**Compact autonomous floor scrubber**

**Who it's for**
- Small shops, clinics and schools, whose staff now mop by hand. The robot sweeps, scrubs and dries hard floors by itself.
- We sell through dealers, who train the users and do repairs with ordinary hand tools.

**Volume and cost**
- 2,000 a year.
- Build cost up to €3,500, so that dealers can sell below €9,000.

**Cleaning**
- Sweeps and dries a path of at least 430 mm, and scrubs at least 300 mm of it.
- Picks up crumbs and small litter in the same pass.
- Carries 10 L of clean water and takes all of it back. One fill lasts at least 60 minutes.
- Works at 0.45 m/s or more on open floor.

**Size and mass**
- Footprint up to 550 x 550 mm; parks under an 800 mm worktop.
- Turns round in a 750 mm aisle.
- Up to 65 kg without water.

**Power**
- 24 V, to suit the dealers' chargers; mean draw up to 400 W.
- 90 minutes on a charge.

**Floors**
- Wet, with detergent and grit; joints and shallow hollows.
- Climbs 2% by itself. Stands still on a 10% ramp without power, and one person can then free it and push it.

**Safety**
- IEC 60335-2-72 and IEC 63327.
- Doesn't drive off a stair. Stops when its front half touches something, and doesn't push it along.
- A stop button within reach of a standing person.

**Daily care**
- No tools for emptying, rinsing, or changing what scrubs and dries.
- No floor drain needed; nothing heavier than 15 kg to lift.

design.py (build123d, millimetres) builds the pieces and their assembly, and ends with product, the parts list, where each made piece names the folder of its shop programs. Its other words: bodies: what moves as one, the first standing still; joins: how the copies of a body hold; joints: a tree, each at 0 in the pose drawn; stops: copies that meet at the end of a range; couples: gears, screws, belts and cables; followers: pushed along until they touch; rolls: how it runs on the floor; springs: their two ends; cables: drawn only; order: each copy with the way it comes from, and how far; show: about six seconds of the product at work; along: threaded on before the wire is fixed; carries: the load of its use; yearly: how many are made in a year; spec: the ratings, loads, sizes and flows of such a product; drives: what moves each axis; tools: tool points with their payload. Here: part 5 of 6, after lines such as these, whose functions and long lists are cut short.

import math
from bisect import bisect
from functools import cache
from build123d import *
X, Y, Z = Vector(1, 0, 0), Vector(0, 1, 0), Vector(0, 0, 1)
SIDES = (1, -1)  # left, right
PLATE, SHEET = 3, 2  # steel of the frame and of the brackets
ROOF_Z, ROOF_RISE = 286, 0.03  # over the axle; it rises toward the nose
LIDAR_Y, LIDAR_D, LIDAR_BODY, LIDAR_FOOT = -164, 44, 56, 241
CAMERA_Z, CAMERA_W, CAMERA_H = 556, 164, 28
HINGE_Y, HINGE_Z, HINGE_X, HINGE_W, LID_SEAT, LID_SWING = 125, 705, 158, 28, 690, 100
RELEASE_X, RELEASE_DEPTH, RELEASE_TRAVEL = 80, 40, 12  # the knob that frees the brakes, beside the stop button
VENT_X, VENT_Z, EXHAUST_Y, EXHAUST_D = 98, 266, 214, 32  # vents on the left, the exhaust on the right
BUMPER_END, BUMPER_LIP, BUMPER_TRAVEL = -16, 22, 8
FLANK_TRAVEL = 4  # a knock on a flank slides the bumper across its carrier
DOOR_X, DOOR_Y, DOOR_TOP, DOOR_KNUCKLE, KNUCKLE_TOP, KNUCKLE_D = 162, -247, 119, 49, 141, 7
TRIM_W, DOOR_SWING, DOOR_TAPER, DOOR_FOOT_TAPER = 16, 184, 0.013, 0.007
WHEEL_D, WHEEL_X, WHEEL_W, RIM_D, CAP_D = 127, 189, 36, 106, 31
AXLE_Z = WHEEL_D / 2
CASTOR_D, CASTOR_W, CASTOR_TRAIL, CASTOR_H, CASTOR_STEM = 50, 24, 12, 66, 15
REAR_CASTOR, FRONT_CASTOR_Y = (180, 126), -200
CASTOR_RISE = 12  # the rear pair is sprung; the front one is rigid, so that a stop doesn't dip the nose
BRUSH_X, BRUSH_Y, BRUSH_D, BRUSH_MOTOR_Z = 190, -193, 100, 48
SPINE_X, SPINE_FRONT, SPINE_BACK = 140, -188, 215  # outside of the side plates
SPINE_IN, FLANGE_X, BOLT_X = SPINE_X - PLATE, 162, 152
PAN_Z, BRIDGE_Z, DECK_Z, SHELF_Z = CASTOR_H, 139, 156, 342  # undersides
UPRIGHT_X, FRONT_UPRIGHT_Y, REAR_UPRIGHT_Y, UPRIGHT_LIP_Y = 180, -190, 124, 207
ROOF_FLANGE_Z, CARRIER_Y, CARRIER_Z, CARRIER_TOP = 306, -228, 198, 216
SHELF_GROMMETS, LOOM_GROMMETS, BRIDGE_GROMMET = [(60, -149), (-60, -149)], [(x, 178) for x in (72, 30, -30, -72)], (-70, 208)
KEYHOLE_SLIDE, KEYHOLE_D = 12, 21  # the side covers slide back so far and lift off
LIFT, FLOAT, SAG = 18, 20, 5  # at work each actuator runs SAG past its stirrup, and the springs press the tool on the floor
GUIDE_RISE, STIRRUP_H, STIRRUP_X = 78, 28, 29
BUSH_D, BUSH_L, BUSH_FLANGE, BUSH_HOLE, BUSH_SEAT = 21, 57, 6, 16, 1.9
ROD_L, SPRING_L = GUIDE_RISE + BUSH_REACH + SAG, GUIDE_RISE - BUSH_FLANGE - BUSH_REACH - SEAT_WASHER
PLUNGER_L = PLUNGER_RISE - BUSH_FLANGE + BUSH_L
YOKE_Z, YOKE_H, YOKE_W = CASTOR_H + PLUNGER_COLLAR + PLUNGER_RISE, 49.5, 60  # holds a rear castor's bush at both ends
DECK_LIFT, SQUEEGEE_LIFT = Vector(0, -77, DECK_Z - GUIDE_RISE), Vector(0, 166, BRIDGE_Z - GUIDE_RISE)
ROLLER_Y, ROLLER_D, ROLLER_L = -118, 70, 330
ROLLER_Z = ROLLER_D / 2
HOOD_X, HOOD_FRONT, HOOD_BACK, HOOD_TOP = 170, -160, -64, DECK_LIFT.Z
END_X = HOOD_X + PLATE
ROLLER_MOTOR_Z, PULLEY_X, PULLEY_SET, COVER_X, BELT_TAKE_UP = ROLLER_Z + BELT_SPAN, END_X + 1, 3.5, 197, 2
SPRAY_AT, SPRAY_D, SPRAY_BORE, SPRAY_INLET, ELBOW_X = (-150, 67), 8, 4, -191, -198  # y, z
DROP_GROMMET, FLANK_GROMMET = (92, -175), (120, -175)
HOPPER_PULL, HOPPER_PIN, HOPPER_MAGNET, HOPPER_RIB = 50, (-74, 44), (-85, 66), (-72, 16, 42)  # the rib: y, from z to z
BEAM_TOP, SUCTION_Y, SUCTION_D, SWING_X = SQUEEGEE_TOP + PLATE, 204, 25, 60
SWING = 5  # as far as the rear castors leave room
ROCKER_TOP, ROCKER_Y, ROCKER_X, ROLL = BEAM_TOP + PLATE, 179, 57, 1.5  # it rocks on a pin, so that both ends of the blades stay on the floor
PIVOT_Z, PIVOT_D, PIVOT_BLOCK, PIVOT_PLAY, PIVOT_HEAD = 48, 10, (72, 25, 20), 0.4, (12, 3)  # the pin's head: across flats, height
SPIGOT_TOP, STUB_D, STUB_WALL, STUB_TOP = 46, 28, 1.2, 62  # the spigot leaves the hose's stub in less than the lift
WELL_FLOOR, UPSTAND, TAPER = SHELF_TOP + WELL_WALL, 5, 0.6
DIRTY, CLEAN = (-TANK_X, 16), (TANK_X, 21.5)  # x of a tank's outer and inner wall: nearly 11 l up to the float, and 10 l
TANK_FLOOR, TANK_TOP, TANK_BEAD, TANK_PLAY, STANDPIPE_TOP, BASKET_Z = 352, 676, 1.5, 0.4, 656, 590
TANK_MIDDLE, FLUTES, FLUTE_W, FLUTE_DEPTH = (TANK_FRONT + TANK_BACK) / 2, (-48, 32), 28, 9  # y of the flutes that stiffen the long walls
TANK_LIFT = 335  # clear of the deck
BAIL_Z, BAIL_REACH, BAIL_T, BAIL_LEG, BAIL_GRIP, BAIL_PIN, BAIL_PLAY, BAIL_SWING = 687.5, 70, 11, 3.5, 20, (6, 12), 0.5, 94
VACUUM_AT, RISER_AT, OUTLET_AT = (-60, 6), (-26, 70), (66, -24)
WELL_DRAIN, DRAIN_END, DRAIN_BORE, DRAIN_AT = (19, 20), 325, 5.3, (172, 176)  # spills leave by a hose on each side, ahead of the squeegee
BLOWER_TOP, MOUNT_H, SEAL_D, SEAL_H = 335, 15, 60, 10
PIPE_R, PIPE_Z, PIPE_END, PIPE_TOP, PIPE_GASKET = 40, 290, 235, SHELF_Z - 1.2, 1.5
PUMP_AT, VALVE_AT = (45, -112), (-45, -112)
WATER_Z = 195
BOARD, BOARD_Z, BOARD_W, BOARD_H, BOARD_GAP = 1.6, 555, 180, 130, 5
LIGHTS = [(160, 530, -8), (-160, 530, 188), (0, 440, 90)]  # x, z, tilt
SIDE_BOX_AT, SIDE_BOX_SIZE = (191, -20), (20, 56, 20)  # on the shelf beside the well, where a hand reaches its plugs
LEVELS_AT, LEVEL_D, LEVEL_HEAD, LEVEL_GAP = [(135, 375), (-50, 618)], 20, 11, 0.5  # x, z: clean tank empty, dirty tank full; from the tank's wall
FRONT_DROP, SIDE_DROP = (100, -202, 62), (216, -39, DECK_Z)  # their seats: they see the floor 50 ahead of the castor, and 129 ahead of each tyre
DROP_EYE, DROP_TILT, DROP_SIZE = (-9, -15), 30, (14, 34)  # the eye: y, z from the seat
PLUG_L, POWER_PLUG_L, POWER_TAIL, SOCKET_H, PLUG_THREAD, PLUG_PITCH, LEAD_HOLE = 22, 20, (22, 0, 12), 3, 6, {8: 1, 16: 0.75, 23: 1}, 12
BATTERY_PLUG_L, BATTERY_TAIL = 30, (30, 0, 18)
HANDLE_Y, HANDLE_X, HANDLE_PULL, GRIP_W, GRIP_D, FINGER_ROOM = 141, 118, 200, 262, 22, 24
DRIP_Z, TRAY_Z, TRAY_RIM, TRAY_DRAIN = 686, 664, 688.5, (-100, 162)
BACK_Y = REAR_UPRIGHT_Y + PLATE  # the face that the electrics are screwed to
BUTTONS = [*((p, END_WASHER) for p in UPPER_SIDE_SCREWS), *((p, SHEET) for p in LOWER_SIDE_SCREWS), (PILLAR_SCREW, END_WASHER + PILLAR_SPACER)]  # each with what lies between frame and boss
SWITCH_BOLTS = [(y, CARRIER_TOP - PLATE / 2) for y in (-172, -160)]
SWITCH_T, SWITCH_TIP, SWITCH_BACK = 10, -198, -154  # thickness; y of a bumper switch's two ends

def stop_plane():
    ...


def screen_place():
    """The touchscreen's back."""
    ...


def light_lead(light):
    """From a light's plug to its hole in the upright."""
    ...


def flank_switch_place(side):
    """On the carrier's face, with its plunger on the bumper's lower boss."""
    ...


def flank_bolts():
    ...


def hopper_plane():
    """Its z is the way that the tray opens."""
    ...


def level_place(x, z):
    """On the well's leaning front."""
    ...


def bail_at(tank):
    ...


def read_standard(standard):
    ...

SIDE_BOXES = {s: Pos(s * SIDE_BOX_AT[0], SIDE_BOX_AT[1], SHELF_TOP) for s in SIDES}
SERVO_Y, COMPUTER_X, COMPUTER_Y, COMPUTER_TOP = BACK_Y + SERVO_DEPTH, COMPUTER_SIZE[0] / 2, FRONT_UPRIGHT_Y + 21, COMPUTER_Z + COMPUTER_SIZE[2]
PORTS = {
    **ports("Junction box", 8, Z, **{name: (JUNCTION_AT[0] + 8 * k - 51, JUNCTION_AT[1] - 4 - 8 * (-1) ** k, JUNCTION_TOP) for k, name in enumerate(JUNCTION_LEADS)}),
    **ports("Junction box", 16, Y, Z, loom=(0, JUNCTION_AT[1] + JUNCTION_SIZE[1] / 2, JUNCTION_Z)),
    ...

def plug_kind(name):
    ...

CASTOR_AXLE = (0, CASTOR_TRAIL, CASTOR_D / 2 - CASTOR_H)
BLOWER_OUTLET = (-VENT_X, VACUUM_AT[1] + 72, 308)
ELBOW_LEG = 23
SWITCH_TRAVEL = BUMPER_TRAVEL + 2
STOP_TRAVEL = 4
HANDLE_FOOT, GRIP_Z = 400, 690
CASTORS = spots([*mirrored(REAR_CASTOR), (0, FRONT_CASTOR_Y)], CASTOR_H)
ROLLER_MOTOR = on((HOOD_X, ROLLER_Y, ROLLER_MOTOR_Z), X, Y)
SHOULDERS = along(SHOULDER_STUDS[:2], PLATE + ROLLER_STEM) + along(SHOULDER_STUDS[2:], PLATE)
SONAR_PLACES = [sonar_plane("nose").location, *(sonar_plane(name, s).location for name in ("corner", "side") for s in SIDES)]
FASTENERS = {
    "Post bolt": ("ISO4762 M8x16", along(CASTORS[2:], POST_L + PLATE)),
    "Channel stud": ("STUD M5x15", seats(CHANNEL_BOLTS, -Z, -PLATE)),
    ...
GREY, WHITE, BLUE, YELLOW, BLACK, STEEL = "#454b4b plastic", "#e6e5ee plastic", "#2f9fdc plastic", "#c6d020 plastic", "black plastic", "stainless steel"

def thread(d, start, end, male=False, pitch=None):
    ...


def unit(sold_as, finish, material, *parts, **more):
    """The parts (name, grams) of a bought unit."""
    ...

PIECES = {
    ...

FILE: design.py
    **{name: {"bought": standard, "finish": STEEL, "material": "stainless steel"} for standard, names in {
        "BEARING 6001": ["Axle bearing inner ring", "Axle bearing outer ring"], "BEARING 608": ["Spindle bearing inner ring", "Spindle bearing outer ring"],  # sealed on both sides
        "DIN6799 6": ["Spindle clip"], "DIN6799 4": ["Bail clip"], "ISO7089 M4": ["Lifting washer"], "ISO7089 M12": ["Seat washer"], "DIN137 M5": ["Wave washer"]}.items() for name in names},
    **{name: {"bought": standard} for standard, names in {
        "MAGNET 6x3": ["Door magnet", "Hopper magnet"], "STANDOFF M3x8": ["Board standoff"], "STANDOFF M3x6": ["Light standoff"]}.items() for name in names},
    **unit("mudguard washer 5.3 x 20 x 1.5, stainless", STEEL, "stainless steel A2", ("End washer", 3.4)),
    **unit("mudguard washer 5.3 x 20 x 1.5, nylon", BLACK, "PA6", ("Cover washer", 0.5)),
    **unit("round spacer 5.3 x 12 x 3, stainless", STEEL, "stainless steel A2", ("Roller stem", 2.1)),
    **unit("knurled thumb screw M4 x 12, low, head 16 x 3.5", STEEL, "stainless steel A2", ("Thumb screw", 6.3), threads=[thread(4, (0, 0, 0), (0, 0, -12), True)]),
    **unit("parallel key DIN6885 A 4 x 4 x 16, steel C45", "ground steel", "steel C45", ("Parallel key", 1.9)),
    **unit("slotted spring pin ISO 8752 4 x 30, heavy duty, stainless", STEEL, "stainless spring steel", ("Drive pin", 1.8)),
    **unit("headed pin 6 x 12 with a groove for an E-clip, head 9 x 1.5, stainless", STEEL, "stainless steel A2", ("Bail pin", 3.2)),
    **unit("slotted spring pin ISO 8752 4 x 10, heavy duty, stainless", STEEL, "stainless spring steel", ("Hopper pin", 0.6)),
    **unit("slotted spring pin ISO 8752 4 x 10, heavy duty, stainless steel", STEEL, "stainless spring steel", ("Idler pin", 0.6)),
    **unit("slotted spring pin ISO 13337 3 x 30, light duty, stainless", STEEL, "stainless spring steel", ("Door pin", 0.5)),
    **unit("rubber blanking plug for a 7 mm hole, 3 mm wall", "black rubber", "rubber", ("Key plug", 0.3), flexible=True),
    **unit("rubber grommet for a 12 mm hole, 12 x 8, 2 mm panel", "black rubber", "rubber", ("Light grommet", 1), flexible=True),
    **unit("rubber grommet for a 25 mm hole, 3 mm panel", "black rubber", "rubber", ("Shelf grommet", 3), flexible=True),
    **unit("rubber grommet for a 32 mm hole, 3 mm panel", "black rubber", "rubber", ("Loom grommet", 4), flexible=True),
    **unit("rubber grommet for a 16 mm hole, 3 mm panel", "black rubber", "rubber", ("Deck grommet", 2), flexible=True),
    **unit("rotary shaft seal 12 x 22 x 7, type A, nbr", "black rubber", "rubber", ("Shaft seal", 4)),
    **unit("long linear ball bush 12 x 21 x 57, two-bolt centre flange 42 x 27, sealed, stainless, 657 N", "ground steel", "stainless bearing steel", ("Linear bush", 110)),
    **unit("long plain guide bush 12 x 21 x 57, two-bolt end flange 42 x 27, PTFE lined, 6 kN", "aluminium", "aluminium", ("Castor bush", 48)),
    **unit("long linear ball bush 12 x 21 x 57, two-bolt end flange 42 x 27, sealed, stainless, 657 N", "ground steel", "stainless bearing steel", ("Bumper bush", 110)),
    **unit("brushless planetary gear motor 52 mm, 24 V 60 W, 40:1, 12 mm keyed shaft, with encoder and spring-applied brake 0.25 N m, 5 W, with hand release for a Bowden cable and its contact", "black steel", "steel", ("Drive motor", 1590), ("Drive motor shaft", 35)),
    **unit("dc motor 52 mm, 24 V 100 W, 2750 rpm, sealed", "black steel", "steel", ("Roller motor", 1020), ("Roller motor shaft", 10)),
    **unit("planetary gear motor 36 mm, 24 V 12 W, 150 rpm, sealed", "zinc steel", "steel", ("Brush motor", 360), ("Brush motor shaft", 14)),
    **unit("lead screw actuator 42 mm, 24 V 10 W, 200 N, stroke 25, with end switches", "black steel", "steel", ("Lift actuator", 370), ("Lift actuator rod", 15)),
    **unit("swivel castor 50 x 24, stem M8 x 15, 40 kg", "#3c4040 paint", "steel", ("Castor head", 34), threads=[thread(8, (0, 0, 0), (0, 0, CASTOR_STEM), True)]),
    **unit("swivel castor 50 x 24, stem M8 x 15, 40 kg", "#3c4040 paint", "steel", ("Castor fork", 80)),
    **unit("swivel castor 50 x 24, stem M8 x 15, 40 kg", "black rubber", "polyurethane", ("Castor wheel", 48)),
    **unit("roller brush 70 x 330, nylon tufts, hexagon sockets", BLACK, "PP", ("Roller brush", 420)),
    **unit("side brush 100 mm, nylon tufts", BLACK, "PP", ("Side brush", 45)),
    **unit("timing pulley HTD 3M, 48 teeth, 9 mm belt, bore 8", "aluminium", "aluminium 6061", ("Roller pulley", 60)),
    **unit("timing pulley HTD 3M, 14 teeth, 9 mm belt, bore 6", "aluminium", "aluminium 6061", ("Motor pulley", 6)),
    **unit("timing belt round-tooth 3 mm, 9 wide, endless, 240 long, 80 teeth", "black rubber", "rubber", ("Belt", 5), flexible=True),
    **unit("bypass vacuum blower 24 V 300 W, speed by pulse width, tangential outlet", "zinc steel", "steel", ("Blower", 1600)),
    **unit("round spacer 4.5 x 10 x 20", "aluminium", "aluminium", ("Pillar spacer", 3)),
    **unit("rubber buffer mount 15 x 15 M4, two tapped holes", "black rubber", "steel and rubber", ("Rubber mount", 7), threads=[thread(4, (0, 0, 0), (0, 0, 5.5)), thread(4, (0, 0, MOUNT_H), (0, 0, MOUNT_H - 5.5))]),
    **unit("diaphragm pump 24 V 10 W, 0.5 l/min", BLACK, "PP", ("Pump", 240)),
    **unit("water solenoid valve 24 V 4 W, normally closed", BLACK, "PP", ("Water valve", 90)),
    **unit("push-in union elbow for 8 mm tube, for water", BLACK, "acetal", ("Spray elbow", 9)),
    **unit("tank coupling with tapered spigot and hose barb", WHITE, "PP", ("Tank coupling", 14)),
    **unit("self-closing tank valve M20 x 1 with its strainer, O-ring and sealing washer", WHITE, "PP", ("Tank valve", 8), threads=[thread(20, (*OUTLET_AT, TANK_FLOOR), (*OUTLET_AT, TANK_FLOOR + 8), True, 1)]),
    **unit("ball float shut-off with cage and ribbed rubber cuff", WHITE, "PP", ("Float valve", 70)),
    **unit("lithium-ion battery 24 V 25 Ah with protection board and thermistor, 40 A, 60 A for 10 s, fused and switched charge port", BLACK, "ABS", ("Battery", 6000)),
    **unit("dual servo drive 24 V, 2 x 10 A, two brake outputs, CAN, sealed", "aluminium", "aluminium", ("Servo drive", 420)),
    **unit("sealed dc contactor 24 V coil, 50 A", BLACK, "PA6", ("Contactor", 140)),
    **unit("covered fuse block with a 40 A bolt-down fuse and a 3 A blade fuse", BLACK, "PA6", ("Fuse holder", 45)),
    **unit("sealed distribution box with 13 keyed M8 and 2 keyed M16 sockets", BLACK, "PA6", ("Junction box", 150)),
    **unit("sealed distribution box with 3 keyed M8 sockets and a trunk lead", BLACK, "PA6", ("Side box", 35)),
    **unit("keyed cable plug M8, straight, moulded on its lead, sealed", BLACK, "TPU", ("Plug", 4), threads=[thread(8, (0, 0, 0), (0, 0, -PLUG_THREAD), True, PLUG_PITCH[8])]),
    **{name: entry for sold_as, part, d in (
        ("keyed cable plug M16, angled, with coupling ring, sealed, 4 contacts of 16 A and 12 for signals", ("Power plug", 14), 16),
        ("keyed cable plug M16, angled, with coupling ring, sealed, 24 contacts of 3 A", ("Loom plug", 14), 16),
        ("polarised two-pole battery plug M23, angled, with coupling ring, sealed, 60 A", ("Battery plug", 60), 23))
       for name, entry in unit(sold_as, BLACK, "PA6", part, threads=[thread(d, (0, 0, 0), (0, 0, -PLUG_THREAD), True, PLUG_PITCH[d])]).items()},
    **unit("fanless navigation computer 24 V 25 W with inertial sensor, radio, and 12 V and 5 V outputs", "black aluminium", "aluminium", ("Computer", 850)),
    **unit("stereo depth camera, USB, 5 V 3 W", BLACK, "aluminium", ("Wide camera", 160)),
    **unit("time-of-flight camera, USB, 5 V 2 W", "#25282a plastic", "ABS", ("Floor camera", 20)),
    **unit("bar touchscreen 5 inch, USB, 5 V 2 W, sealed", BLACK, "ABS", ("Touchscreen", 110)),
    **unit("lidar scanner on its own brushless motor, 12 V 3 W, 15 Hz", "#101112 plastic", "PC", ("Lidar base", 130), ("Lidar head", 55)),
    **unit("ultrasonic sensor pair 12 V, RS-485, sealed", "#2b2e2f plastic", "ABS", ("Ultrasonic sensor", 18)),
    **unit("optical drop sensor 5 V with background suppression, 3 degree beam looking 30 degrees ahead, PNP output that is on while it sees the floor, test input, sealed", BLACK, "ABS", ("Drop sensor", 12)),
    **unit("capacitive level sensor 5 V", BLACK, "ABS", ("Level sensor", 12)),
    **unit("sealed limit switch, trips at 2 of its plunger's 10 mm, 24 V 1 A", BLACK, "PBT", ("Bumper switch", 9), ("Switch plunger", 1)),
    **unit("sealed limit switch with a plunger spring of 20 N, trips at 2 of its 10 mm, 24 V 1 A", BLACK, "PBT", ("Flank switch", 9), ("Flank plunger", 1)),
    **unit("emergency stop button 22 mm, 40 mm flat head, 2 NC", BLACK, "PA6", ("Stop body", 35), threads=[thread(22, (0, 0, -14), (0, 0, 0), True, 1.5)]),
    **unit("emergency stop button 22 mm, 40 mm flat head, 2 NC", "#d3262e plastic", "PA6", ("Stop button", 12)),
    **unit("panel nut M22 x 1.5", BLACK, "PA6", ("Stop nut", 2), threads=[thread(22, (0, 0, 0), (0, 0, 6), False, 1.5)]),
    **unit("twist-lock pull control M20 x 1 for two Bowden cables, 12 mm stroke", BLACK, "PA6", ("Release body", 40), threads=[thread(20, (0, 0, -14), (0, 0, 0), True, 1)]),
    **unit("twist-lock pull control M20 x 1 for two Bowden cables, 12 mm stroke", BLACK, "PA6", ("Release knob", 15)),
    **unit("latching push switch 20 mm, 24 V 5 A", BLACK, "PA6", ("Main switch", 18), threads=[thread(20, (0, 0, -14), (0, 0, 0), True, 1)]),
    **unit("charging socket 20 mm, 10 A, with cap and a contact that the plug opens", BLACK, "PA6", ("Charge socket", 15), threads=[thread(20, (0, 0, -14), (0, 0, 0), True, 1)]),
    **unit("panel nut M20 x 1", "nickel", "brass", ("Panel nut", 6), threads=[thread(20, (0, 0, 0), (0, 0, 4), False, 1)]),
    **unit(f"cranked torque hinge 28 mm, 1.7 N m, with its own steel stop at {LID_SWING} degrees", "#454b4b paint", "stainless steel", ("Fixed leaf", 14), ("Moving leaf", 42)),
    **unit("self-locking telescopic handle in its drained tray, 200 mm travel, released by its button", GREY, "aluminium", ("Handle frame", 360), ("Handle", 330)),
}


def each(name, *numbers):
    """Copies of a piece by their numbers; of a fastener, all if none is given."""
    return [f"{name}-{k}" for k in numbers or range(1, len(FASTENERS[name][1]) + 1 if name in FASTENERS else 2)]


def the(*names, k=1):
    return [f"{name}-{k}" for name in names]


def pair(k):
    return 2 * k - 1, 2 * k


def share(name, k, of=2):
    """The k-th equal share of a fastener's copies."""
    count = len(FASTENERS[name][1]) // of
    return each(name, *range(count * (k - 1) + 1, count * k + 1))


def hung(k):
    """What the k-th lift's rods add to its tool."""
    return [*the("Stirrup", k=k), *each(("Stirrup stud", "Block screw")[k - 1]), *share("Stirrup nut", k), *(c for name in ("Guide rod", "Rod screw", "End washer", "End screw") for c in each(name, *pair(k)))]


HANDS = (("left", 1, 1), ("right", 2, -1))  # name, copy, side
TANKS = (("dirty", 1, DIRTY), ("clean", 2, CLEAN))
CASTOR_NAMES = ("left castor", "right castor", "front castor")
BUMPER_BUTTONS, BUMPER_WASHERS = each("Cover button", *range(11, 17)), each("Cover washer", *range(7, 13))
BODIES = {
    "frame": [],
    **{f"{hand} wheel": [*the("Axle", "Drive motor shaft", "Parallel key", "Bearing spacer", "Drive pin", "Wheel hub", "Tyre", "Wheel cap", "Axle set screw", k=k), *each("Axle bearing inner ring", *pair(k)),
                         *the("End washer", "End screw", k=8 + k)] for hand, k, _ in HANDS},
    **{f"{hand} castor plunger": [*the("Castor plunger", "Castor head", k=k), *the("End washer", "End screw", k=4 + k)] for hand, k, _ in HANDS},
    **{f"{name} {part}": the(f"Castor {part}", k=k) for k, name in enumerate(CASTOR_NAMES, 1) for part in ("fork", "wheel")},
    **{f"{tool} actuator": the("Lift actuator rod", "Lifting washer", "Lifting screw", k=k) for k, tool in enumerate(("deck", "squeegee"), 1)},
    "brush deck": [*the("Hood", "Drive plate", "Arch plate", "Idler plate", "Idler stud", "Idler knob", "Roller motor", "Belt", "Belt cover", "Spray tube", "Spray elbow", "Tube plug", "Hopper pin"), *hung(1),
                   *each("Idler pin", 1, 2), *each("Spindle housing", 1, 2), *each("Spindle bearing outer ring", 1, 2, 3, 4), *each("Spindle housing screw"), *each("Hood stud"), *each("Hood nut"), *each("Roller motor screw"), *each("Belt cover screw")],
    "roller": [*the("Roller brush", "Drive spindle", "Idler spindle", "Roller pulley", "Roller set screw"), *each("Spindle clip", 1, 2), *each("Spindle bearing inner ring", 1, 2, 3, 4)],
    "roller motor": the("Roller motor shaft", "Motor pulley", "Motor set screw"),
    "hopper": the("Hopper", "Hopper lip", "Hopper magnet"),
    **{f"{hand} brush": the("Side brush", "Brush motor shaft", "Brush screw", k=k) for hand, k, _ in HANDS},
    "lift plate": [*the("Lift plate", "Pivot block"), *hung(2)],
    "rocker": the("Rocker plate", "Hose stub", "Pivot pin", "Pivot stud"),
    "squeegee": [*the("Squeegee carrier", "Blade core", "Front blade", "Rear blade", "Squeegee beam", "Mop holder", "Mop pad"), *each("Thumb screw", 1, 2, 3, 4), *each("Core insert"), *each("Mop screw"),
                 *each("Shoulder bush", 1, 2, 3, 4), *each("Roller stem", 1, 2), *each("Shoulder stud"), *each("Roller nut"), *each("Wave washer", 1, 2), *each("Squeegee knob")],
    **{f"{hand} wall roller": the("Wall roller", k=k) for hand, k, _ in HANDS},
    "bumper carrier": ["Bumper carrier-1", *(c for name in ("Bumper rod", "Flank switch", "Drop sensor") for c in each(name, 1, 2)), *each("Rod screw", 5, 6), *each("End washer", 7, 8), *each("End screw", 7, 8),
                       *each("Flank screw"), *share("Drop sensor screw", 1)],
    "bumper": ["Bumper-1", *BUMPER_BUTTONS, *BUMPER_WASHERS, *each("Bumper screw"), *each("Door pin", 1, 2, 3, 4), *each("Door magnet", 3, 4)],
    **{f"{hand} flank plunger": the("Flank plunger", k=k) for hand, k, _ in HANDS},
    **{f"{hand} door": [*the(f"{hand.title()} door", f"{hand.title()} trim"), f"Door magnet-{k}"] for hand, k, _ in HANDS},
    **{f"{hand} plunger": the("Switch plunger", k=k) for hand, k, _ in HANDS},
    "lidar": ["Lidar head-1"],
    "lid": [*the("Lid", "Lid rim"), *each("Moving leaf", 1, 2), *each("Lid screw")],
    "dirty tank": [*the("Dirty tank", "Dirty cover", "Tank gasket", "Vacuum pipe", "Riser", "Basket", "Float valve"), *each("Bail pin", 1, 2), *each("Bail clip", 1, 2)],
    "clean tank": [*the("Clean tank", "Clean cover", "Tank valve"), "Panel nut-3", *each("Bail pin", 3, 4), *each("Bail clip", 3, 4)],
    **{f"{tank} bail": the("Bail", k=k) for tank, k, _ in TANKS},
    "handle": ["Handle-1"],
    "stop button": ["Stop button-1"],
    "release knob": ["Release knob-1"],
}


def joint(name, kind, carrier, moves, at, axis, span=None, **more):
    return {"name": name, "type": kind, "on": carrier, "moves": moves, "at": list(at), "axis": list(axis), **({"range": list(span)} if span else {}), **more}


JOINTS = [
    *(joint(f"{hand} wheel", "hinge", "frame", f"{hand} wheel", (s * (WHEEL_X + WHEEL_W / 2), 0, AXLE_Z), X) for hand, _, s in HANDS),
    *(joint(f"{hand} castor spring", "slide", "frame", f"{hand} castor plunger", (s * REAR_CASTOR[0], REAR_CASTOR[1], YOKE_Z), Z, (0, CASTOR_RISE)) for hand, _, s in HANDS),
    *(j for name, place, carrier in zip(CASTOR_NAMES, CASTORS, ("left castor plunger", "right castor plunger", "frame")) for j in (
        joint(f"{name} swivel", "hinge", carrier, f"{name} fork", place.position, Z), joint(f"{name} wheel", "hinge", f"{name} fork", f"{name} wheel", place.position + Vector(CASTOR_AXLE), X))),
    *(j for tool, body, lift in (("deck", "brush deck", DECK_LIFT), ("squeegee", "lift plate", SQUEEGEE_LIFT)) for j in (
        joint(f"{tool} lift", "slide", "frame", f"{tool} actuator", lift + Z * GUIDE_RISE, Z, (-SAG, LIFT)), joint(f"{tool} float", "slide", "frame", body, lift + Z * GUIDE_RISE, Z, (-SAG, FLOAT)))),
    joint("roller motor", "hinge", "brush deck", "roller motor", ROLLER_MOTOR.position, X),
    joint("roller", "hinge", "brush deck", "roller", (0, ROLLER_Y, ROLLER_Z), X),
    joint("hopper", "slide", "brush deck", "hopper", (-HOOD_X, *HOPPER_PIN), -X, (0, 2 * END_X), comes_out=True, after={"right door": 90}, holds_by=["Hopper magnet-1", "Arch plate-1"]),
    *(joint(f"{hand} brush", "hinge", "frame", f"{hand} brush", (s * BRUSH_X, BRUSH_Y, BRUSH_MOTOR_Z), Z * -s) for hand, _, s in HANDS),
    joint("squeegee roll", "hinge", "lift plate", "rocker", (0, SQUEEGEE_LIFT.Y, PIVOT_Z), Y, (-ROLL, ROLL), after={"squeegee lift": LIFT / 2}),  # lowered, it takes the slope of the floor
    joint("squeegee swing", "hinge", "rocker", "squeegee", (0, SUCTION_Y, BEAM_TOP), Z, (-SWING, SWING)),
    *(joint(f"{hand} wall roller", "hinge", "squeegee", f"{hand} wall roller", SHOULDERS[k - 1].position, Z) for hand, k, _ in HANDS),
    joint("bumper", "slide", "frame", "bumper carrier", (0, SPINE_FRONT, CARRIER_Z), Y, (0, BUMPER_TRAVEL)),
    joint("bumper flank", "slide", "bumper carrier", "bumper", (0, CARRIER_Y, CARRIER_Z), X, (-FLANK_TRAVEL, FLANK_TRAVEL)),
    *(joint(f"{hand} flank switch", "slide", "bumper carrier", f"{hand} flank plunger", flank_bolts()[2 * k - 1], X * s, (0, SWITCH_TRAVEL)) for hand, k, s in HANDS),
    *(joint(f"{hand} door", "hinge", "bumper", f"{hand} door", (s * DOOR_X, DOOR_Y, DOOR_TOP), Z * -s, (0, DOOR_SWING), holds_by=each("Door magnet", k, 2 + k)) for hand, k, s in HANDS),
    *(joint(f"{hand} bumper switch", "slide", "frame", f"{hand} plunger", (s * (SPINE_IN - SWITCH_T / 2), *SWITCH_BOLTS[0]), Y, (0, SWITCH_TRAVEL)) for hand, _, s in HANDS),
    joint("lidar", "hinge", "frame", "lidar", (0, LIDAR_Y, ROOF_Z), Z),
    joint("lid", "hinge", "frame", "lid", (0, HINGE_Y, HINGE_Z), -X, (0, LID_SWING), holds_by=["Fixed leaf-1", "Moving leaf-1"]),
    *(joint(f"{tank} tank", "slide", "frame", f"{tank} tank", (sum(walls) / 2, TANK_MIDDLE, WELL_FLOOR), Z, (0, TANK_LIFT), comes_out=True, after={"lid": LID_SWING}, holds_by="hand") for tank, _, walls in TANKS),
    *(joint(f"{tank} bail", "hinge", f"{tank} tank", f"{tank} bail", bail_at(walls), Y * math.copysign(1, walls[0]), (0, BAIL_SWING), after={"lid": LID_SWING}, holds_by="hand") for tank, _, walls in TANKS),
    joint("handle", "slide", "frame", "handle", (0, HANDLE_Y, GRIP_Z), Z, (0, HANDLE_PULL), holds_by=["Handle frame-1", "Handle-1"]),
    joint("stop button", "slide", "frame", "stop button", stop_plane().origin, -stop_plane().z_dir, (0, STOP_TRAVEL), holds_by=["Stop body-1", "Stop button-1"]),
    joint("brake release", "slide", "frame", "release knob", stop_plane().origin + X * RELEASE_X, stop_plane().z_dir, (0, RELEASE_TRAVEL), holds_by=["Release body-1", "Release knob-1"]),
]

# The studs and nuts that are pressed into each sheet
CLINCHED = {"Rear pan": [("Pan stud",)], "Front deck": [("Channel stud",)], "Bridge": [("Bridge nut",)],
            "Left side plate": [("Rear nut", 1, 2), ("Deck nut", 1, 2), ("Yoke stud", 1, 2, 3, 4)], "Right side plate": [("Rear nut", 4, 5), ("Deck nut", 3, 4), ("Yoke stud", 5, 6, 7, 8)],
            "Shelf": [("Upright stud",), ("Shelf stud",), ("Pipe stud",), ("Mount stud",)], "Rear upright": [("Unit stud",), ("Hinge nut",), ("Rear nut", 3, 6, 7, 8, 9, 10)],
            "Hood": [("Hood stud",), ("Stirrup stud",)], "Arch plate": [("Idler stud",)], "Rocker plate": [("Pivot stud",)], "Squeegee beam": [("Shoulder stud",)], "Blade core": [("Core insert",)]}
GROMMETS = {"Front deck": each("Deck grommet", *range(1, 8)), "Bridge": each("Deck grommet", 8), "Rear pan": each("Deck grommet", 10, 11), "Front upright": each("Light grommet", 1, 2, 3),
            "Shelf": [*each("Shelf grommet", 1, 2), *each("Loom grommet", 1, 2, 3, 4), "Deck grommet-9"]}
JOINS = [
    *([f"{ring} bearing inner ring-{n}", shaft, "press"] for ring, shafts in (("Axle", ("Axle-1", "Axle-2")), ("Spindle", ("Drive spindle-1", "Idler spindle-1"))) for k, shaft in enumerate(shafts, 1) for n in pair(k)),
    *([f"{ring} bearing outer ring-{n}", f"{ring} housing-{k}", "press"] for ring in ("Axle", "Spindle") for k in (1, 2) for n in pair(k)),
    *([*the(a, b, k=k), how] for k in (1, 2) for a, b, how in (("Shaft seal", "Axle housing", "press"), ("Key plug", "Axle housing", "snap"), ("Drive pin", "Axle", "press"), ("Tyre", "Wheel hub", "glue"), ("Wheel cap", "Wheel hub", "press"))),
    *([c, f"{sheet}-1", "snap"] for sheet in GROMMETS for c in GROMMETS[sheet]),
    *([c, f"{sheet}-1", "press"] for sheet in CLINCHED for name, *numbers in CLINCHED[sheet] for c in each(name, *numbers)),
    *([f"{name} standoff-{k}", upright, "press"] for name, upright in (("Board", "Rear upright-1"), ("Light", "Front upright-1")) for k in range(1, 7)),
    *([f"Door pin-{k}", "Bumper-1", "press"] for k in range(1, 5)),
    *([c, "Bumper-1", "glue"] for c in each("Door magnet", 3, 4)),
    *([c, "Arch plate-1", "press"] for c in each("Idler pin", 1, 2)),
    *([*the(pipe, "Dirty tank"), "glue"] for pipe in ("Vacuum pipe", "Riser")),
    *([f"Ultrasonic sensor-{k}", cover, "glue"] for k, cover in enumerate(the("Sensor belt", "Sensor belt", "Sensor belt", "Left cover", "Right cover"), 1)),
    *([f"{name}-{k}", f"{hand.title()} {host}-1", "glue"] for hand, k, _ in HANDS for name, host in (("Badge ring", "cover"), ("Badge plate", "cover"), ("Door magnet", "door"))),
    *([*the(a, b), "glue"] for a, b in (("Left trim", "Left door"), ("Right trim", "Right door"), ("Left lens", "Front shell"), ("Right lens", "Front shell"), ("Chevron lens", "Front shell"), ("Camera window", "Camera shield"),
                                        ("Lid", "Lid rim"), ("Hopper lip", "Hopper"), ("Hopper magnet", "Hopper"), ("Tank gasket", "Dirty cover"))),
    ["Mop pad-1", "Mop holder-1", "glue"],  # by hook-and-loop tape, so that it peels off for washing
    ["Spray elbow-1", "Spray tube-1", "press"],  # its collet grips and its O-ring seals the tube, and a push on its ring frees it
    *([c, "Tank well-1", "glue"] for c in each("Level sensor", 1, 2)), *([c, "Shelf-1", "glue"] for c in each("Foam seal", 1, 2, 3, 4)),
    *([*the(a, b), how] for a, b, how in (("Hopper pin", "Drive plate", "press"), ("Spray tube", "Drive plate", "weld"), ("Suction pipe", "Pipe flange", "weld"), ("Hose stub", "Rocker plate", "weld"),
                                          ("Float valve", "Vacuum pipe", "press"), ("Hose guide", "Bridge", "press"), ("Tank gasket", "Dirty tank", "rests"), ("Basket", "Riser", "rests"), ("Clean cover", "Clean tank", "rests"))),
]


def put(parts, way=None, travel=30, **more):
    parts = [p if p[0] == "@" or p[-1].isdigit() else f"{p}-1" for p in ([parts] if isinstance(parts, str) else parts)]
    return {"put": parts, **({"from": [round(v, 4) + 0 for v in way], "travel": travel} if way else {}), **more}


def drive(name, *numbers):
    """The steps that fit a set of fasteners, one for each direction."""
    standard, places = FASTENERS[name]
    (kind, (d, *length)), ways = read_standard(standard), {}
    for copy in each(name, *numbers):
        ways.setdefault(tuple(round(v, 4) for v in Plane(places[int(copy.split("-")[1]) - 1]).z_dir), []).append(copy)
    return [put(parts, Vector(way) * (-1 if kind == "STUD" else 1), sum(length or [2 * d]) + 2) for way, parts in ways.items()]


def reach_in(name, *path):
    """The steps for fasteners that go in round a corner; path: for the left side."""
    return [put(share(name, k), path=[[s * x, y, z] for x, y, z in path]) for _, k, s in HANDS]


def clinched(sheet):
    return [put(sheet), *(step for batch in CLINCHED[sheet] for step in drive(*batch))]


def drive_share(name, k, of=2):
    return drive(name, *(int(copy.split("-")[1]) for copy in share(name, k, of)))


def built(name, way, travel, *steps):
    """A group that is built aside and then fitted."""
    return [{"group": name, "steps": list(steps)}, put(f"@{name}", way, travel)]


def bearing(kind, n, way, travel):
    return put(the(f"{kind} bearing inner ring", f"{kind} bearing outer ring", k=n), way, travel)


def bushes(name, way, first, *numbers):
    """first: how many bushes of other kinds come before these."""
    return [put(each(name, *numbers), way, BUSH_L), *drive("Bush screw", *(n for k in numbers for n in pair(first + k)))]


PLUGS = {name: f"{kind}-{k}" for kind in set(map(plug_kind, PORTS)) for k, name in enumerate((name for name in PORTS if plug_kind(name) == kind), 1)}


def plugs(*names):
    """The steps that plug leads in, one for each face; a unit's name stands for all of its leads."""
    ways = {}
    for name, (host, _, place) in PORTS.items():
        if name in names or host in names:
            ways.setdefault(tuple(round(v) for v in Plane(place).z_dir), []).append(PLUGS[name])
    return [put(parts, Vector(way), PLUG_THREAD + 7) for way, parts in ways.items()]


def ends(way, *numbers):
    return [put(each("End washer", *numbers), way, 8), *drive("End screw", *numbers)]


def actuator(k):
    return [put(the("Lift actuator", "Lift actuator rod", k=k), Z, 60), *drive_share("Actuator screw", k)]


def rods(k):
    return [put(each("Guide rod", *pair(k)), Z), *drive("Rod screw", *pair(k)), put(f"Stirrup-{k}", Z), *drive_share("Stirrup nut", k),
            put(each("Guide spring", *pair(k)), Z, ROD_L + 5), put(each("Seat washer", *pair(k)), Z, ROD_L - SPRING_L + 5)]


def coupled(k):
    return [*ends(Z, *pair(k)), put(f"Lifting washer-{k}", -Z, 40), *drive("Lifting screw", k)]


def castor(k):
    return put(the("Castor head", "Castor fork", "Castor wheel", k=k), -Z, CASTOR_STEM + 3)


def drop_sensors(*numbers):
    return [put(each("Drop sensor", *numbers), -Z, 10), *drive("Drop sensor screw", *(n for k in numbers for n in pair(k)))]


def side_frame(hand, k, s):
    out = X * s
    return built(f"{hand} side", Z, 60, *clinched(f"{hand.title()} side plate"), put(the("Drive motor", "Drive motor shaft", k=k), -out), put(f"Parallel key-{k}", Y * s, 8),
                 *built(f"{hand} axle", out, 30, put(f"Axle housing-{k}"), bearing("Axle", 2 * k, -out, 55), put(f"Bearing spacer-{k}", -out, 48), bearing("Axle", 2 * k - 1, -out, 40), put(f"Axle-{k}", -out, 82),
                        put(f"Shaft seal-{k}", out), put(f"Drive pin-{k}", Y)),
                 *drive_share("Motor bolt", k), put(f"Axle set screw-{k}", Z, 16), put(f"Key plug-{k}", Z, 8), put(the("Bumper switch", "Switch plunger", k=k), -out), *drive_share("Switch screw", k), *bushes("Bumper bush", -Y, 6, k),
                 put(f"Castor yoke-{k}", out, 15), *drive_share("Yoke nut", k), *bushes("Castor bush", -Z, 4, k))


def spindle_unit(name, k, s):
    out = X * s
    return [*built(f"{name.lower()} spindle", -out, 30, put(f"Spindle housing-{k}"), bearing("Spindle", 2 * k - 1, out, 18), bearing("Spindle", 2 * k, out, 10), put(f"{name} spindle", -out, 45), put(f"Spindle clip-{k}", Y * -s, 12)),
            *drive_share("Spindle housing screw", k)]


def door(hand, k, s):
    return [*built(f"{hand} door", Vector(s, -1, 0).normalized(), 30, put(f"{hand.title()} door"), put(f"{hand.title()} trim", X * s), put(f"Door magnet-{k}", X * -s, 8)),
            put(f"Door pin-{2 * k - 1}", -Z, 32), put(f"Door pin-{2 * k}", Z, 32)]


def side_cover(hand, k, s):
    """Its buttons are screwed on at the bench; its sensor is plugged in, it hooks into the keyholes, and the rear cover locks it."""
    inward, count = X * -s, len(BUTTONS)
    return [{"group": f"{hand} cover", "steps": [
        put(f"{hand.title()} cover"), put(f"Badge ring-{k}", X * s), put(f"Badge plate-{k}", X * s), sonar(3 + k), put(the("Castor guard", "Pillar spacer", k=k), inward), put(each("Cover washer", *range(3 * k - 2, 3 * k + 1)), inward),
        put(each("Cover button", *range(1 + count * (k - 1), 1 + count * k)), inward), *drive_share("Side screw", k), *drive("Pillar screw", k)]},
        *plugs(f"{hand}_sonar"), put(f"@{hand} cover", path=[[0, KEYHOLE_SLIDE, 0], [60 * s, 0, 0]])]


def bail(k):
    return [put(f"Bail-{k}", Z), *(put(f"Bail pin-{n}", Y * s * (-1) ** (k + 1), 20) for n, s in zip(pair(k), SIDES)), put(each("Bail clip", *pair(k)), Z, 12)]


def from_behind(parts, rise):
    """What a hand puts on the squeegee's studs, under the rear cover."""
    return put(parts, path=[[0, 0, rise], [0, 120, 0]])


def sonar(k):
    return put(f"Ultrasonic sensor-{k}", Plane(SONAR_PLACES[k - 1]).z_dir)


ORDER = [
    *clinched("Rear pan"), put(GROMMETS["Rear pan"], -Z, 10),
    *(step for hand in HANDS for step in side_frame(*hand)), put(each("Tie rod", 1, 2), -Z), put("Tie rod-3", -Y, 50), *drive("Tie screw"), *drive("Pan nut"),
    *(step for hand, k, _ in HANDS for step in built(f"{hand} castor", -Z, 120, put(f"Castor plunger-{k}"), castor(k), put(f"Castor spring-{k}", Z, PLUNGER_L + 5), put(f"Seat washer-{4 + k}", Z, 65))), *ends(Z, 5, 6),
    {"group": "front deck", "steps": [*clinched("Front deck"), put(GROMMETS["Front deck"], Z, 10), *bushes("Linear bush", -Z, 0, 1, 2), *actuator(1), put("Castor channel", -Z, 15), *drive("Channel nut"),
                                      put(the("Pump", "Water valve", "Junction box"), Z), *drive("Pump screw"), *drop_sensors(3, 4)]}, put("@front deck", path=[[0, 0, -4], [0, -230, 0]]), *drive("Deck bolt"),
    *built("front castor", -Z, 40, put("Castor post"), castor(3)), *drive("Post bolt"),
    *built("brush deck", -Z, 70, *clinched("Hood"), *rods(1),
           *built("drive end", X, 45, put("Drive plate"), put("Spray tube", -X, 10), put("Hopper pin", X, 12), *spindle_unit("Drive", 1, 1), put(the("Roller motor", "Roller motor shaft"), -X), *drive("Roller motor screw")), *drive_share("Hood nut", 1),
           *drive("Tube plug"), put(the("Roller pulley", "Motor pulley"), X, 22), *drive("Roller set screw"), *drive("Motor set screw"),
           put("Belt", in_place="wound"),  # slipped over the flanges with the motor let down in its slots
           put("Belt cover", X), *drive("Belt cover screw"), *built("arch", -X, 30, *clinched("Arch plate"), put(each("Idler pin", 1, 2), -X, 12)), *drive_share("Hood nut", 2), put("Spray elbow", -X, 20)), *coupled(1),
    *(step for hand, k, _ in HANDS for step in (
        *built(f"{hand} brush drive", -Z, 20, put(f"Brush bracket-{k}"), put(the("Brush motor", "Brush motor shaft", k=k), Z, 25), *drive_share("Brush motor screw", k)),
        *drive_share("Bracket screw", k), put(f"Side brush-{k}", -Z, 20), *drive("Brush screw", k))),
    *built("shelf", Z, 120, *clinched("Shelf"), put(GROMMETS["Shelf"], Z, 10), put(each("Side box", 1, 2), Z), *drive("Box screw"), put(each("Foam seal", 1, 2, 3), Z), put("Foam seal-4", -Z),
           *built("suction pipe", -Z, 20, put("Suction pipe"), put("Pipe flange", Z, 10), put("Pipe gasket", Z, 10)), *drive("Pipe nut"), put("Tank coupling", -Z), *drive("Coupling screw"),
           put(each("Rubber mount", 1, 2, 3), -Z), put("Blower", -Z), *drive("Mount screw")), *drive("Shelf nut"),
    *built("lidar slot", -Y, 280, put("Slot roof"), put("Slot floor", -Z), *drive("Floor screw"), put(the("Lidar base", "Lidar head"), Z, 70), *drive("Lidar screw")), *drive("Roof screw"),
    *built("bumper", -Y, 240, put("Bumper carrier"), put(each("Bumper rod", 1, 2), Y), *drive("Rod screw", 5, 6), *drop_sensors(1, 2), put(BUMPER_WASHERS, -Y), *(put(the("Flank switch", "Flank plunger", k=k), -Y) for k in (1, 2)),
           *drive("Flank screw"), *built("bumper shell", -Y, 230, put("Bumper"), *(put(f"Door magnet-{2 + k}", X * s, 12) for _, k, s in HANDS)), put(BUMPER_BUTTONS, Y, 10), *drive("Bumper screw"),
           put(each("Bumper spring", 1, 2), Y, 95), put(each("Seat washer", 7, 8), Y, 65)),
    *(put(f"{name}-{6 + k}", path=[[0, 150, 0], [110 * s, 0, 0]]) for _, k, s in HANDS for name in ("End washer", "End screw")), *plugs("Junction box"),
    *built("sensor belt", -Y, 70, put("Sensor belt"), sonar(1), sonar(2), sonar(3)), *drive("Belt screw"), *plugs("belt_sonars"),
    *(step for hand, k, s in HANDS for step in (*built(f"{hand} wheel", X * s, 60, put(f"Wheel hub-{k}"), put(f"Tyre-{k}", X * s, 40)), *ends(X * s, 8 + k), put(f"Wheel cap-{k}", X * s, 10))),
    *built("battery", Y, 220, put("Battery"), *plugs("Battery")), *drive("Battery bolt"),
    *built("squeegee lift", Y, 120, put("Lift plate"), put("Pivot block", -Z), *drive("Block screw"), *rods(2),
           *built("bridge", Z, 70, *clinched("Bridge"), put(GROMMETS["Bridge"], Z, 10), put("Hose guide", -Z, 10), *bushes("Linear bush", -Z, 0, 3, 4), *actuator(2)), *coupled(2),
           *built("rocker", Y, 30, *clinched("Rocker plate"), put("Hose stub", Z)), put("Pivot pin", -Y)), *drive("Bridge bolt"),
    *built("front upright", Z, 30, put("Front upright"), put(each("Light standoff", *range(1, 7)), Y, 10), put(GROMMETS["Front upright"], Y, 10)),
    *built("rear upright", Z, 30, *clinched("Rear upright"), put(each("Board standoff", *range(1, 7)), -Y, 10)), *drive("Upright nut"),
    put(each("Rail", 1, 2), X), put(each("Rail", 3, 4), -X), *reach_in("Rail screw", (-60, 0, 0), (0, 0, 220)),
    put([*each("Light board", 1, 2, 3), *the("Wide camera", "Floor camera")], -Y), put(the("Computer", "Main board", "Servo drive", "Contactor", "Fuse holder"), Y), put(the("Handle frame", "Handle"), Y, 90),
    *(step for name in ("Camera screw", "Computer screw", "Board screw", "Unit nut") for step in drive(name)), *plugs("Computer"), *plugs("Servo drive"),
    *built("front shell", -Y, 120, put("Front shell"), put(the("Left lens", "Right lens", "Chevron lens"), Y)), *built("camera shield", -Y, 50, put("Camera shield"), put("Camera window", -Y)), *drive("Shell screw"),
    *built("tank well", Z, 360, put("Tank well"), put(each("Level sensor", 1, 2), Plane(level_place(*LEVELS_AT[0])).z_dir, 10), put("Touchscreen", Plane(screen_place()).z_dir), *drive("Screen screw")), *drive("Well screw"),
    *plugs("screen", "clean_level", "dirty_level"),  # their leads are drawn out beside the well
    put("Left panel", X), put("Right panel", -X), *drive("Panel screw"),

    put("Console", Z, 80), *(put(the(*parts), stop_plane().z_dir, 50) for parts in (("Stop body", "Stop button"), ("Release body", "Release knob"))),
    put(["Stop nut", "Panel nut-4"], path=[list(stop_plane().z_dir * -42), [0, 0, -30], [0, 100, 0]]),
    *built("dirty tank", Z, TANK_LIFT, put("Dirty tank"), put(the("Vacuum pipe", "Riser"), Z, TANK_LIFT), put(the("Float valve", "Basket"), Z, 110), *built("dirty cover", Z, 30, put("Dirty cover"), put("Tank gasket", -Z, 20)), *bail(1)),
    *built("clean tank", Z, TANK_LIFT, put("Clean tank"), put("Tank valve", -Z), put("Panel nut-3", Z, 330), put("Clean cover", Z), *bail(2)),
    *built("lid", Z, 50, put("Lid rim"), put("Lid", -Z, 45), *(put(the("Fixed leaf", "Moving leaf", k=k), Y) for k in (1, 2)), *drive("Lid screw")), *drive("Hinge screw"),
    *(step for hand in HANDS for step in side_cover(*hand)),
    *built("rear cover", Y, 90, put("Rear cover"), put("Charge socket", Y), put("Panel nut-2", -Y, 16)), *built("rear panel", Y, 50, put("Rear panel"), put("Main switch", Y, 35), put("Panel nut-1", -Y)), *drive("Rear screw"),
    # What the user takes off by hand goes on last, and in the same way: the squeegee with its lift raised, the roller and the hopper through the right door
    {"group": "squeegee", "steps": [
        put("Squeegee carrier"), put(the("Front blade", "Rear blade"), -Z), *built("blade core", -Z, 30, *clinched("Blade core")),
        *built("beam", Z, 35, *clinched("Squeegee beam"), *built("mop", -Z, 20, put("Mop holder"), put("Mop pad", -Z)), *drive("Mop screw")), put(each("Thumb screw", 1, 2, 3, 4), Z, 14),
        put(each("Roller stem", 1, 2), Z, 18), put(each("Wall roller", 1, 2), Z), put(each("Shoulder bush", 1, 2), Z, 16), *drive("Roller nut")]}, put("@squeegee", path=[[0, 0, 2 - LIFT], [0, 140, 0]]),
    from_behind(each("Shoulder bush", 3, 4), 16), from_behind(each("Wave washer", 1, 2), 11), from_behind(each("Squeegee knob"), 11),
    put("Roller brush", -X, 420), *built("idler end", -X, 120, put("Idler plate"), *spindle_unit("Idler", 2, -1)), *drive("Idler knob"), *built("hopper", -X, 420, put("Hopper"), put("Hopper lip", hopper_plane().z_dir), put("Hopper magnet", X, 6)),
    *(step for hand in HANDS for step in door(*hand)),
]


def lead(d, *corners, finish="black rubber", start="frame", end="frame", tied=1):
    """A cable or hose through corners, each rounded as widely as its legs allow; tied: how many of its last points go with its end."""
    points = [Vector(p) for p in corners]
    ways = [(b - a).normalized() for a, b in zip(points, points[1:])]
    bites = [0, *(math.tan(math.radians(a.get_angle(b)) / 2) for a, b in zip(ways, ways[1:])), 0]
    fits = [(b - a).length * 0.98 / (p + q + 1e-9) for a, b, p, q in zip(points, points[1:], bites, bites[1:])]
    stops = [(points[0], ways[0])]
    for k in range(1, len(points) - 1):
        back = bites[k] * min(fits[k - 1], fits[k], 5 * d)
        stops += [(points[k] - ways[k - 1] * back, ways[k - 1]), (points[k] + ways[k] * back, ways[k])]
    stops = [stop for stop, after in zip(stops, [*stops[1:], (points[-1],)]) if stop is stops[0] or (after[0] - stop[0]).length > 3] + [(points[-1], ways[-1])]
    bodies = [start, *["frame"] * (len(stops) - 1 - tied), *[end] * tied]
    return {"d": d, "finish": finish, "through": [[body, [round(v, 1) for v in p], [round(v, 3) for v in way]] for body, (p, way) in zip(bodies, stops)]}


# The sockets of the main board: x, z
SOCKETS = {"battery": (62, 502), "servo": (38, 502), "blower": (16, 502), "deck": (-28, 502), "squeegee": (-62, 502),
           "live": (78, 585), "coil": (62, 608), "switch": (40, 608), "stop": (18, 608), "charge": (-20, 608), "computer": (-52, 608)}


def from_board(name, out):
    x, z = SOCKETS[name]
    return (x, BACK_Y + BOARD_GAP + BOARD, z), (x, out, z)


def from_plug(name, out, aside=0):
    """Where a lead leaves its plug, and a corner so far along it."""
    _, d, place = PORTS[name]
    end, way = (Z * PLUG_L, Z) if d == 8 else (Vector(POWER_TAIL if d == 16 else BATTERY_TAIL) + Y * aside, X)
    return [(place * Pos(end + way * reach)).position for reach in (0, out)]


def to_plug(name, out):
    return from_plug(name, out)[::-1]


def from_level(k, out):
    return [(level_place(*LEVELS_AT[k]) * Pos(0, 0, LEVEL_HEAD + reach)).position for reach in (0, out)]


def to_drop(seat, side):
    """A corner behind a drop sensor, and where the lead enters it."""
    x, y, z = seat
    return [(side * x, y + DROP_SIZE[1] / 2 + reach, z - 9) for reach in (14, 0)]


def through(grommet, side, *heights):
    return [(side * grommet[0], grommet[1], z) for z in heights]


def from_release(aside):
    return [stop_plane().from_local_coords((RELEASE_X + aside, 0, z)) for z in (-RELEASE_DEPTH, -RELEASE_DEPTH - 22)]


# Rails: battery 24 V, 40 A (60 A for 10 s) -> one polarised plug -> 40 A fuse -> contactor -> motor rail of the main board. The fuse block's 3 A fuse feeds, past a clamp diode and through the main switch, the logic rail (24 V 2 A), which gives 5 V 1 A on the board.
# The stop button's two contacts and the charge socket's contact lie in the contactor's coil circuit: the button, or the charger's plug, cuts every motor and sets the brakes, and the computer stays on.
# The charger reaches the battery by its own fused port, which is dead until the protection board finds a charger.
# Servo drive (motor rail by a 20 A fuse, 2 x 3.3 A rated, 2 x 8.5 A peak, brake outputs 2 x 0.2 A, CAN): each wheel motor with its Hall sensors, encoder and brake, by one cable.
# The springs of the brakes hold 10 N m at each wheel without power. The knob on the console frees both by Bowden cables, with or without power; their contacts then lock the servo drive out.
# Main board switches: blower 12.5 A by a 20 A fuse and its own cable; roller motor 4.2 A rated, 12.4 A peak, pump 0.4 A and valve 0.2 A by a 15 A fuse and the deck loom.
# Main board bridges: each side brush (0.5 A, held to 1.5 A) and the deck actuator by the deck loom, the squeegee actuator by its own cable (0.5 A each, held to 2 A).
# Main board inputs: a shunt under the roller and one under the side brushes, so that a jam stops them; stop button and charge socket by their own cables; bumper switches and drop sensors by the deck loom.
# The two switches that a knock on one side can press are closed at rest and lie in series. Each drop sensor has a line of its own that it holds high while it sees the floor, so a lost plug, core or supply reads as an edge.
# A test line darkens the drop sensors every 100 ms, and one that stays high stops the robot.
# Computer (logic rail and CAN, by one cable), from its own outputs: lidar, ultrasonic sensors and light boards at 12 V; cameras, touchscreen and both water levels at 5 V. What sits in the well or a cover plugs into a side box.
# All peaks together are 47 A. A run takes 390 W on average: blower 180 (at 60 %), roller 75, wheels and brakes 65, side brushes 20, pump and valve 5, computer, sensors and lights 45.
# It drives at 0.5 m/s only where lidar, cameras and ultrasonic sensors see a free floor, and at 0.1 m/s near a thing or an edge, from which it stops within the bumper's travel. It gathers speed at 0.5 m/s2, and backs only along its own track.
# Cables are tied to the frame, and hoses are clipped over their barbs and spigots. Motors and sensors have their leads moulded in. The plugs on the boards, ties and clips are left out
RED, HOSE = "red rubber", "#e8ecec plastic"
CABLES = [
    lead(7, *from_plug("battery", 30, -5), (77, 178, 476), (77, BACK_Y + 26, 476), finish=RED),  # battery to fuse
    lead(7, *from_plug("battery", 32, 5), (66, 180, 420), *from_board("battery", 180)[::-1]),
    lead(7, (86, BACK_Y + 26, 476), (86, 198, 476), (92, 198, 410), (92, BACK_Y + 44, 410), finish=RED),  # fuse to contactor
    lead(7, (96, 162, 421), (112, 162, 460), (70, 196, 502), (70, BACK_Y + BOARD_GAP + BOARD, 502), finish=RED),  # contactor to board
    lead(3, (54, BACK_Y + 26, 480), (54, 165, 480), (52, 165, 530), *from_board("live", 165)[::-1], finish=RED),  # from the 3 A fuse
    lead(7, from_board("servo", 0)[0], *to_plug("servo", 40)),
    lead(7, *from_plug("left_wheel", 138), (12, 24, 240), (12, 24, 150), (12, 13, 110), (12, 13, 81)),
    lead(7, *from_plug("right_wheel", 138), (-14, 120, 240), (-12, 24, 240), (-12, 24, 150), (-12, 13, 110), (-12, 13, 81)),
    lead(6, *from_board("blower", 204), (-55, 204, 450), (-56, 180, 400), (-64, 171, 370), (-64, 171, 335), (-68, 130, 258), (-60, 46, 258)),
    lead(10, *from_board("deck", 188), (-24, 178, 380), (-24, 178, 255), (0, 100, 255), *to_plug("loom", 60.5)),
    lead(4, *from_board("squeegee", 186), (-65, 186, 380), (-65, 186, 216), (0, 166, 216), (0, 166, BRIDGE_Z + PLATE + 48)),
    lead(4, *from_board("coil", 190), (106, 190, 520), (106, 195, 392), (96, BACK_Y + 44, 392)),
    lead(5, *from_board("switch", 175), (0, 175, 533), (0, 204, 533)),
    lead(5, *from_board("stop", 152), (0, 166, 628.4), (0, 177, 645.3)),
    lead(5, *from_plug("charge", 16), (-83, 187, 97), (-107, 205, 102), (-107, 217.5, 102)),
    lead(3, *from_board("charge", 172), (-84, 172, 520), (-79, 174, 380), (-79, 174, 335), (-72, 205, 300), (-70, 208, 225), (*BRIDGE_GROMMET, 94), (-101, 206, 94), (-101, 217.5, 94)),  # the charge socket's contact
    lead(6, *from_board("computer", 192), (-80, 192, 520), (-72, 180, 380), (-72, 180, 320), (-45, 160, 269), (12, 110, 269), (12, -60, 269), (-20, -95, 320), (-60, -154, 320), (-60, -154, 352), *to_plug("computer", 12)),
    lead(4, (28, -148, 302), (56, -148, 302), (56, -150, 354), *to_plug("lidar", 10)),
    lead(4, (4, -212.5, 327), (4, -192, 327), (64, -180, 324), (64, -149, 324), (64, -149, 358), (120, -156, 358), (178, -151, 366), (198, -125, 392), (198, -50, 418), *to_plug("belt_sonars", 28)),  # the three sensors of the belt
    *(lead(4, (s * 181.7, -199.7, 324), (s * 170, -186, 324), (s * 60, -196, 331), (s * 12, -196, 331), (s * 12, -212.5, 327)) for s in SIDES),
    *(lead(4, (s * 208.5, -132, 327), (s * 180, -132, 327), (s * 180, -20, 322), (s * 222, 10, 322), (s * 222, -36, 380), (s * 222, -36, 406), *to_plug(f"{hand}_sonar", 16)) for hand, _, s in HANDS),  # slack enough to stand the cover aside
    *(lead(5, (SIDE_BOXES[s] * Pos(0, -SIDE_BOX_SIZE[1] / 2, 12)).position, (s * 191, -142, 357), (s * 160, -148, 412), *to_plug(f"{hand}_box", 24)) for hand, _, s in HANDS),
    lead(5, (0, FRONT_UPRIGHT_Y, CAMERA_Z), *to_plug("wide_camera", CAMERA_Z - COMPUTER_TOP - SOCKET_H - PLUG_L)),
    lead(4, (0, FRONT_UPRIGHT_Y, 637), (0, COMPUTER_Y, 637), *to_plug("floor_camera", 30)),
    lead(5, *((screen_place() * Pos(0, 0, z)).position for z in (0, -34)), (-164, -146, 645), (-164, -146, 430), (-194, -140, 412), (-194, -60, 420), *to_plug("screen", 30)),
    *(lead(3, *way, (way[-1].X, COMPUTER_Y, way[-1].Z), *to_plug(name, 18)) for way, name in zip(map(light_lead, LIGHTS), ("left_light", "right_light", "chevron"))),
    lead(3, *from_level(0, 12), (186, -146, 385), (186, -60, 410), *to_plug("clean_level", 20)),
    lead(3, *from_level(1, 14), (-150, -152, 600), (-150, -140, 400), (-186, -134, 396), (-186, -60, 410), *to_plug("dirty_level", 20)),
    lead(6, *from_plug("roller", 29), (47, 24, 114), (30, ROLLER_Y, 114), (60, ROLLER_Y, ROLLER_MOTOR_Z), end="brush deck"),  # round the deck's edge, so that its plug passes no hole
    lead(4, *from_plug("left_brush", 13), (100, -92, 221), (125, -100, 200), (192, -103, 200), (BRUSH_X, BRUSH_Y, 200), (BRUSH_X, BRUSH_Y, 138)),
    lead(4, *from_plug("right_brush", 13), (-100, -92, 221), (-125, -100, 204), (-192, -103, 204), (-BRUSH_X, BRUSH_Y, 218), (-BRUSH_X, BRUSH_Y, 138)),
    lead(4, *from_plug("deck_lift", 14), (-36, -70, 222), (-36, -70, 185), (-21, -70, 185)),
    lead(4, *from_plug("pump", 16), (-18, -60, 224), (20, -120, 224), (90, PUMP_AT[1], 225), (90, PUMP_AT[1], 212)),
    lead(4, *from_plug("valve", 19), (*VALVE_AT, 227), (*VALVE_AT, WATER_Z + 10)),
    *(lead(3, *from_plug(f"{hand}_bumper", 19.5), (x, -60, 227.5), (s * 112, -110, 227.5), (s * 132, -138, 214.5), (s * 132, -154, 214.5)) for (hand, _, s), x in zip(HANDS, (20, -55))),
    *(lead(3, *from_plug(f"{hand}_drop", 10), (x, -140, 218), *through(DROP_GROMMET, s, 200, 130), *to_drop(FRONT_DROP, s), end="bumper carrier", tied=2) for (hand, _, s), x in zip(HANDS, (-10, -70))),
    *(lead(3, *from_plug(f"{hand}_side_drop", 10), (s * 90, -50, 218), (s * 120, -62, 200), (s * 185, -62, 200), (s * SIDE_DROP[0], -8, 190), *to_drop(SIDE_DROP, s)) for hand, _, s in HANDS),
    *(lead(3, *from_plug(f"{hand}_flank", 12), (s * 80, -70, 226), (s * 84, -150, 222), *through(FLANK_GROMMET, s, 205, 138), (s * 114, -233, 138), (s * 122, -233, 104), (flank_switch_place(s) * Pos(0, SWITCH_BACK, SWITCH_BOLTS[0][1])).position,
           end="bumper carrier", tied=5) for hand, _, s in HANDS),
    *(lead(4, *from_release(4 * s), (x, 208, 570), (x, 200, 400), (s * 34, 186, 365), (s * 34, 186, z), (s * 30, 24, z), (s * 30, 24, 150), (s * 30, 14, 110), (s * 30, 14, 83))
      for s, x, z in ((1, 40, 250), (-1, -22, 226))),  # Bowden cables to the brakes
    lead(8, (*OUTLET_AT, SHELF_Z - 30), (*OUTLET_AT, WATER_Z), (PUMP_AT[0], PUMP_AT[1] + 50, WATER_Z), (PUMP_AT[0], PUMP_AT[1] + 30, WATER_Z), finish=HOSE),
    lead(8, (PUMP_AT[0] - 27, PUMP_AT[1], WATER_Z), (VALVE_AT[0] + 23, VALVE_AT[1], WATER_Z), finish=HOSE),
    lead(8, (VALVE_AT[0] - 23, VALVE_AT[1], WATER_Z), (-150, VALVE_AT[1], WATER_Z), (ELBOW_X, SPRAY_AT[0], WATER_Z), (ELBOW_X, SPRAY_AT[0], SPRAY_AT[1] + ELBOW_LEG), finish=HOSE, end="brush deck"),
    lead(31, (0, SUCTION_Y, STUB_TOP), (0, SUCTION_Y, PIPE_END), start="rocker"),  # stretch hose
    lead(34, BLOWER_OUTLET, Vector(BLOWER_OUTLET) + Y * 31, (-VENT_X, EXHAUST_Y - 31, VENT_Z), (-VENT_X, EXHAUST_Y, VENT_Z)),  # exhaust, on to the rear cover's spigot
    lead(11.5, (*WELL_DRAIN, DRAIN_END), (*WELL_DRAIN, 302), (112, 95, 245), (DRAIN_AT[0], 130, 230), (*DRAIN_AT, 205), (*DRAIN_AT, PAN_Z - 4), finish=HOSE),
    lead(8, (*TRAY_DRAIN, TRAY_Z - 12), (*TRAY_DRAIN, 625), (-165, DRAIN_AT[1], 560), (-165, DRAIN_AT[1], 400), *((-DRAIN_AT[0], DRAIN_AT[1], z) for z in (365, PAN_Z - 4)), finish=HOSE),
]

product = {
    "name": "Autonomous floor scrubber",
    "yearly": 2000,
    "pieces": PIECES,
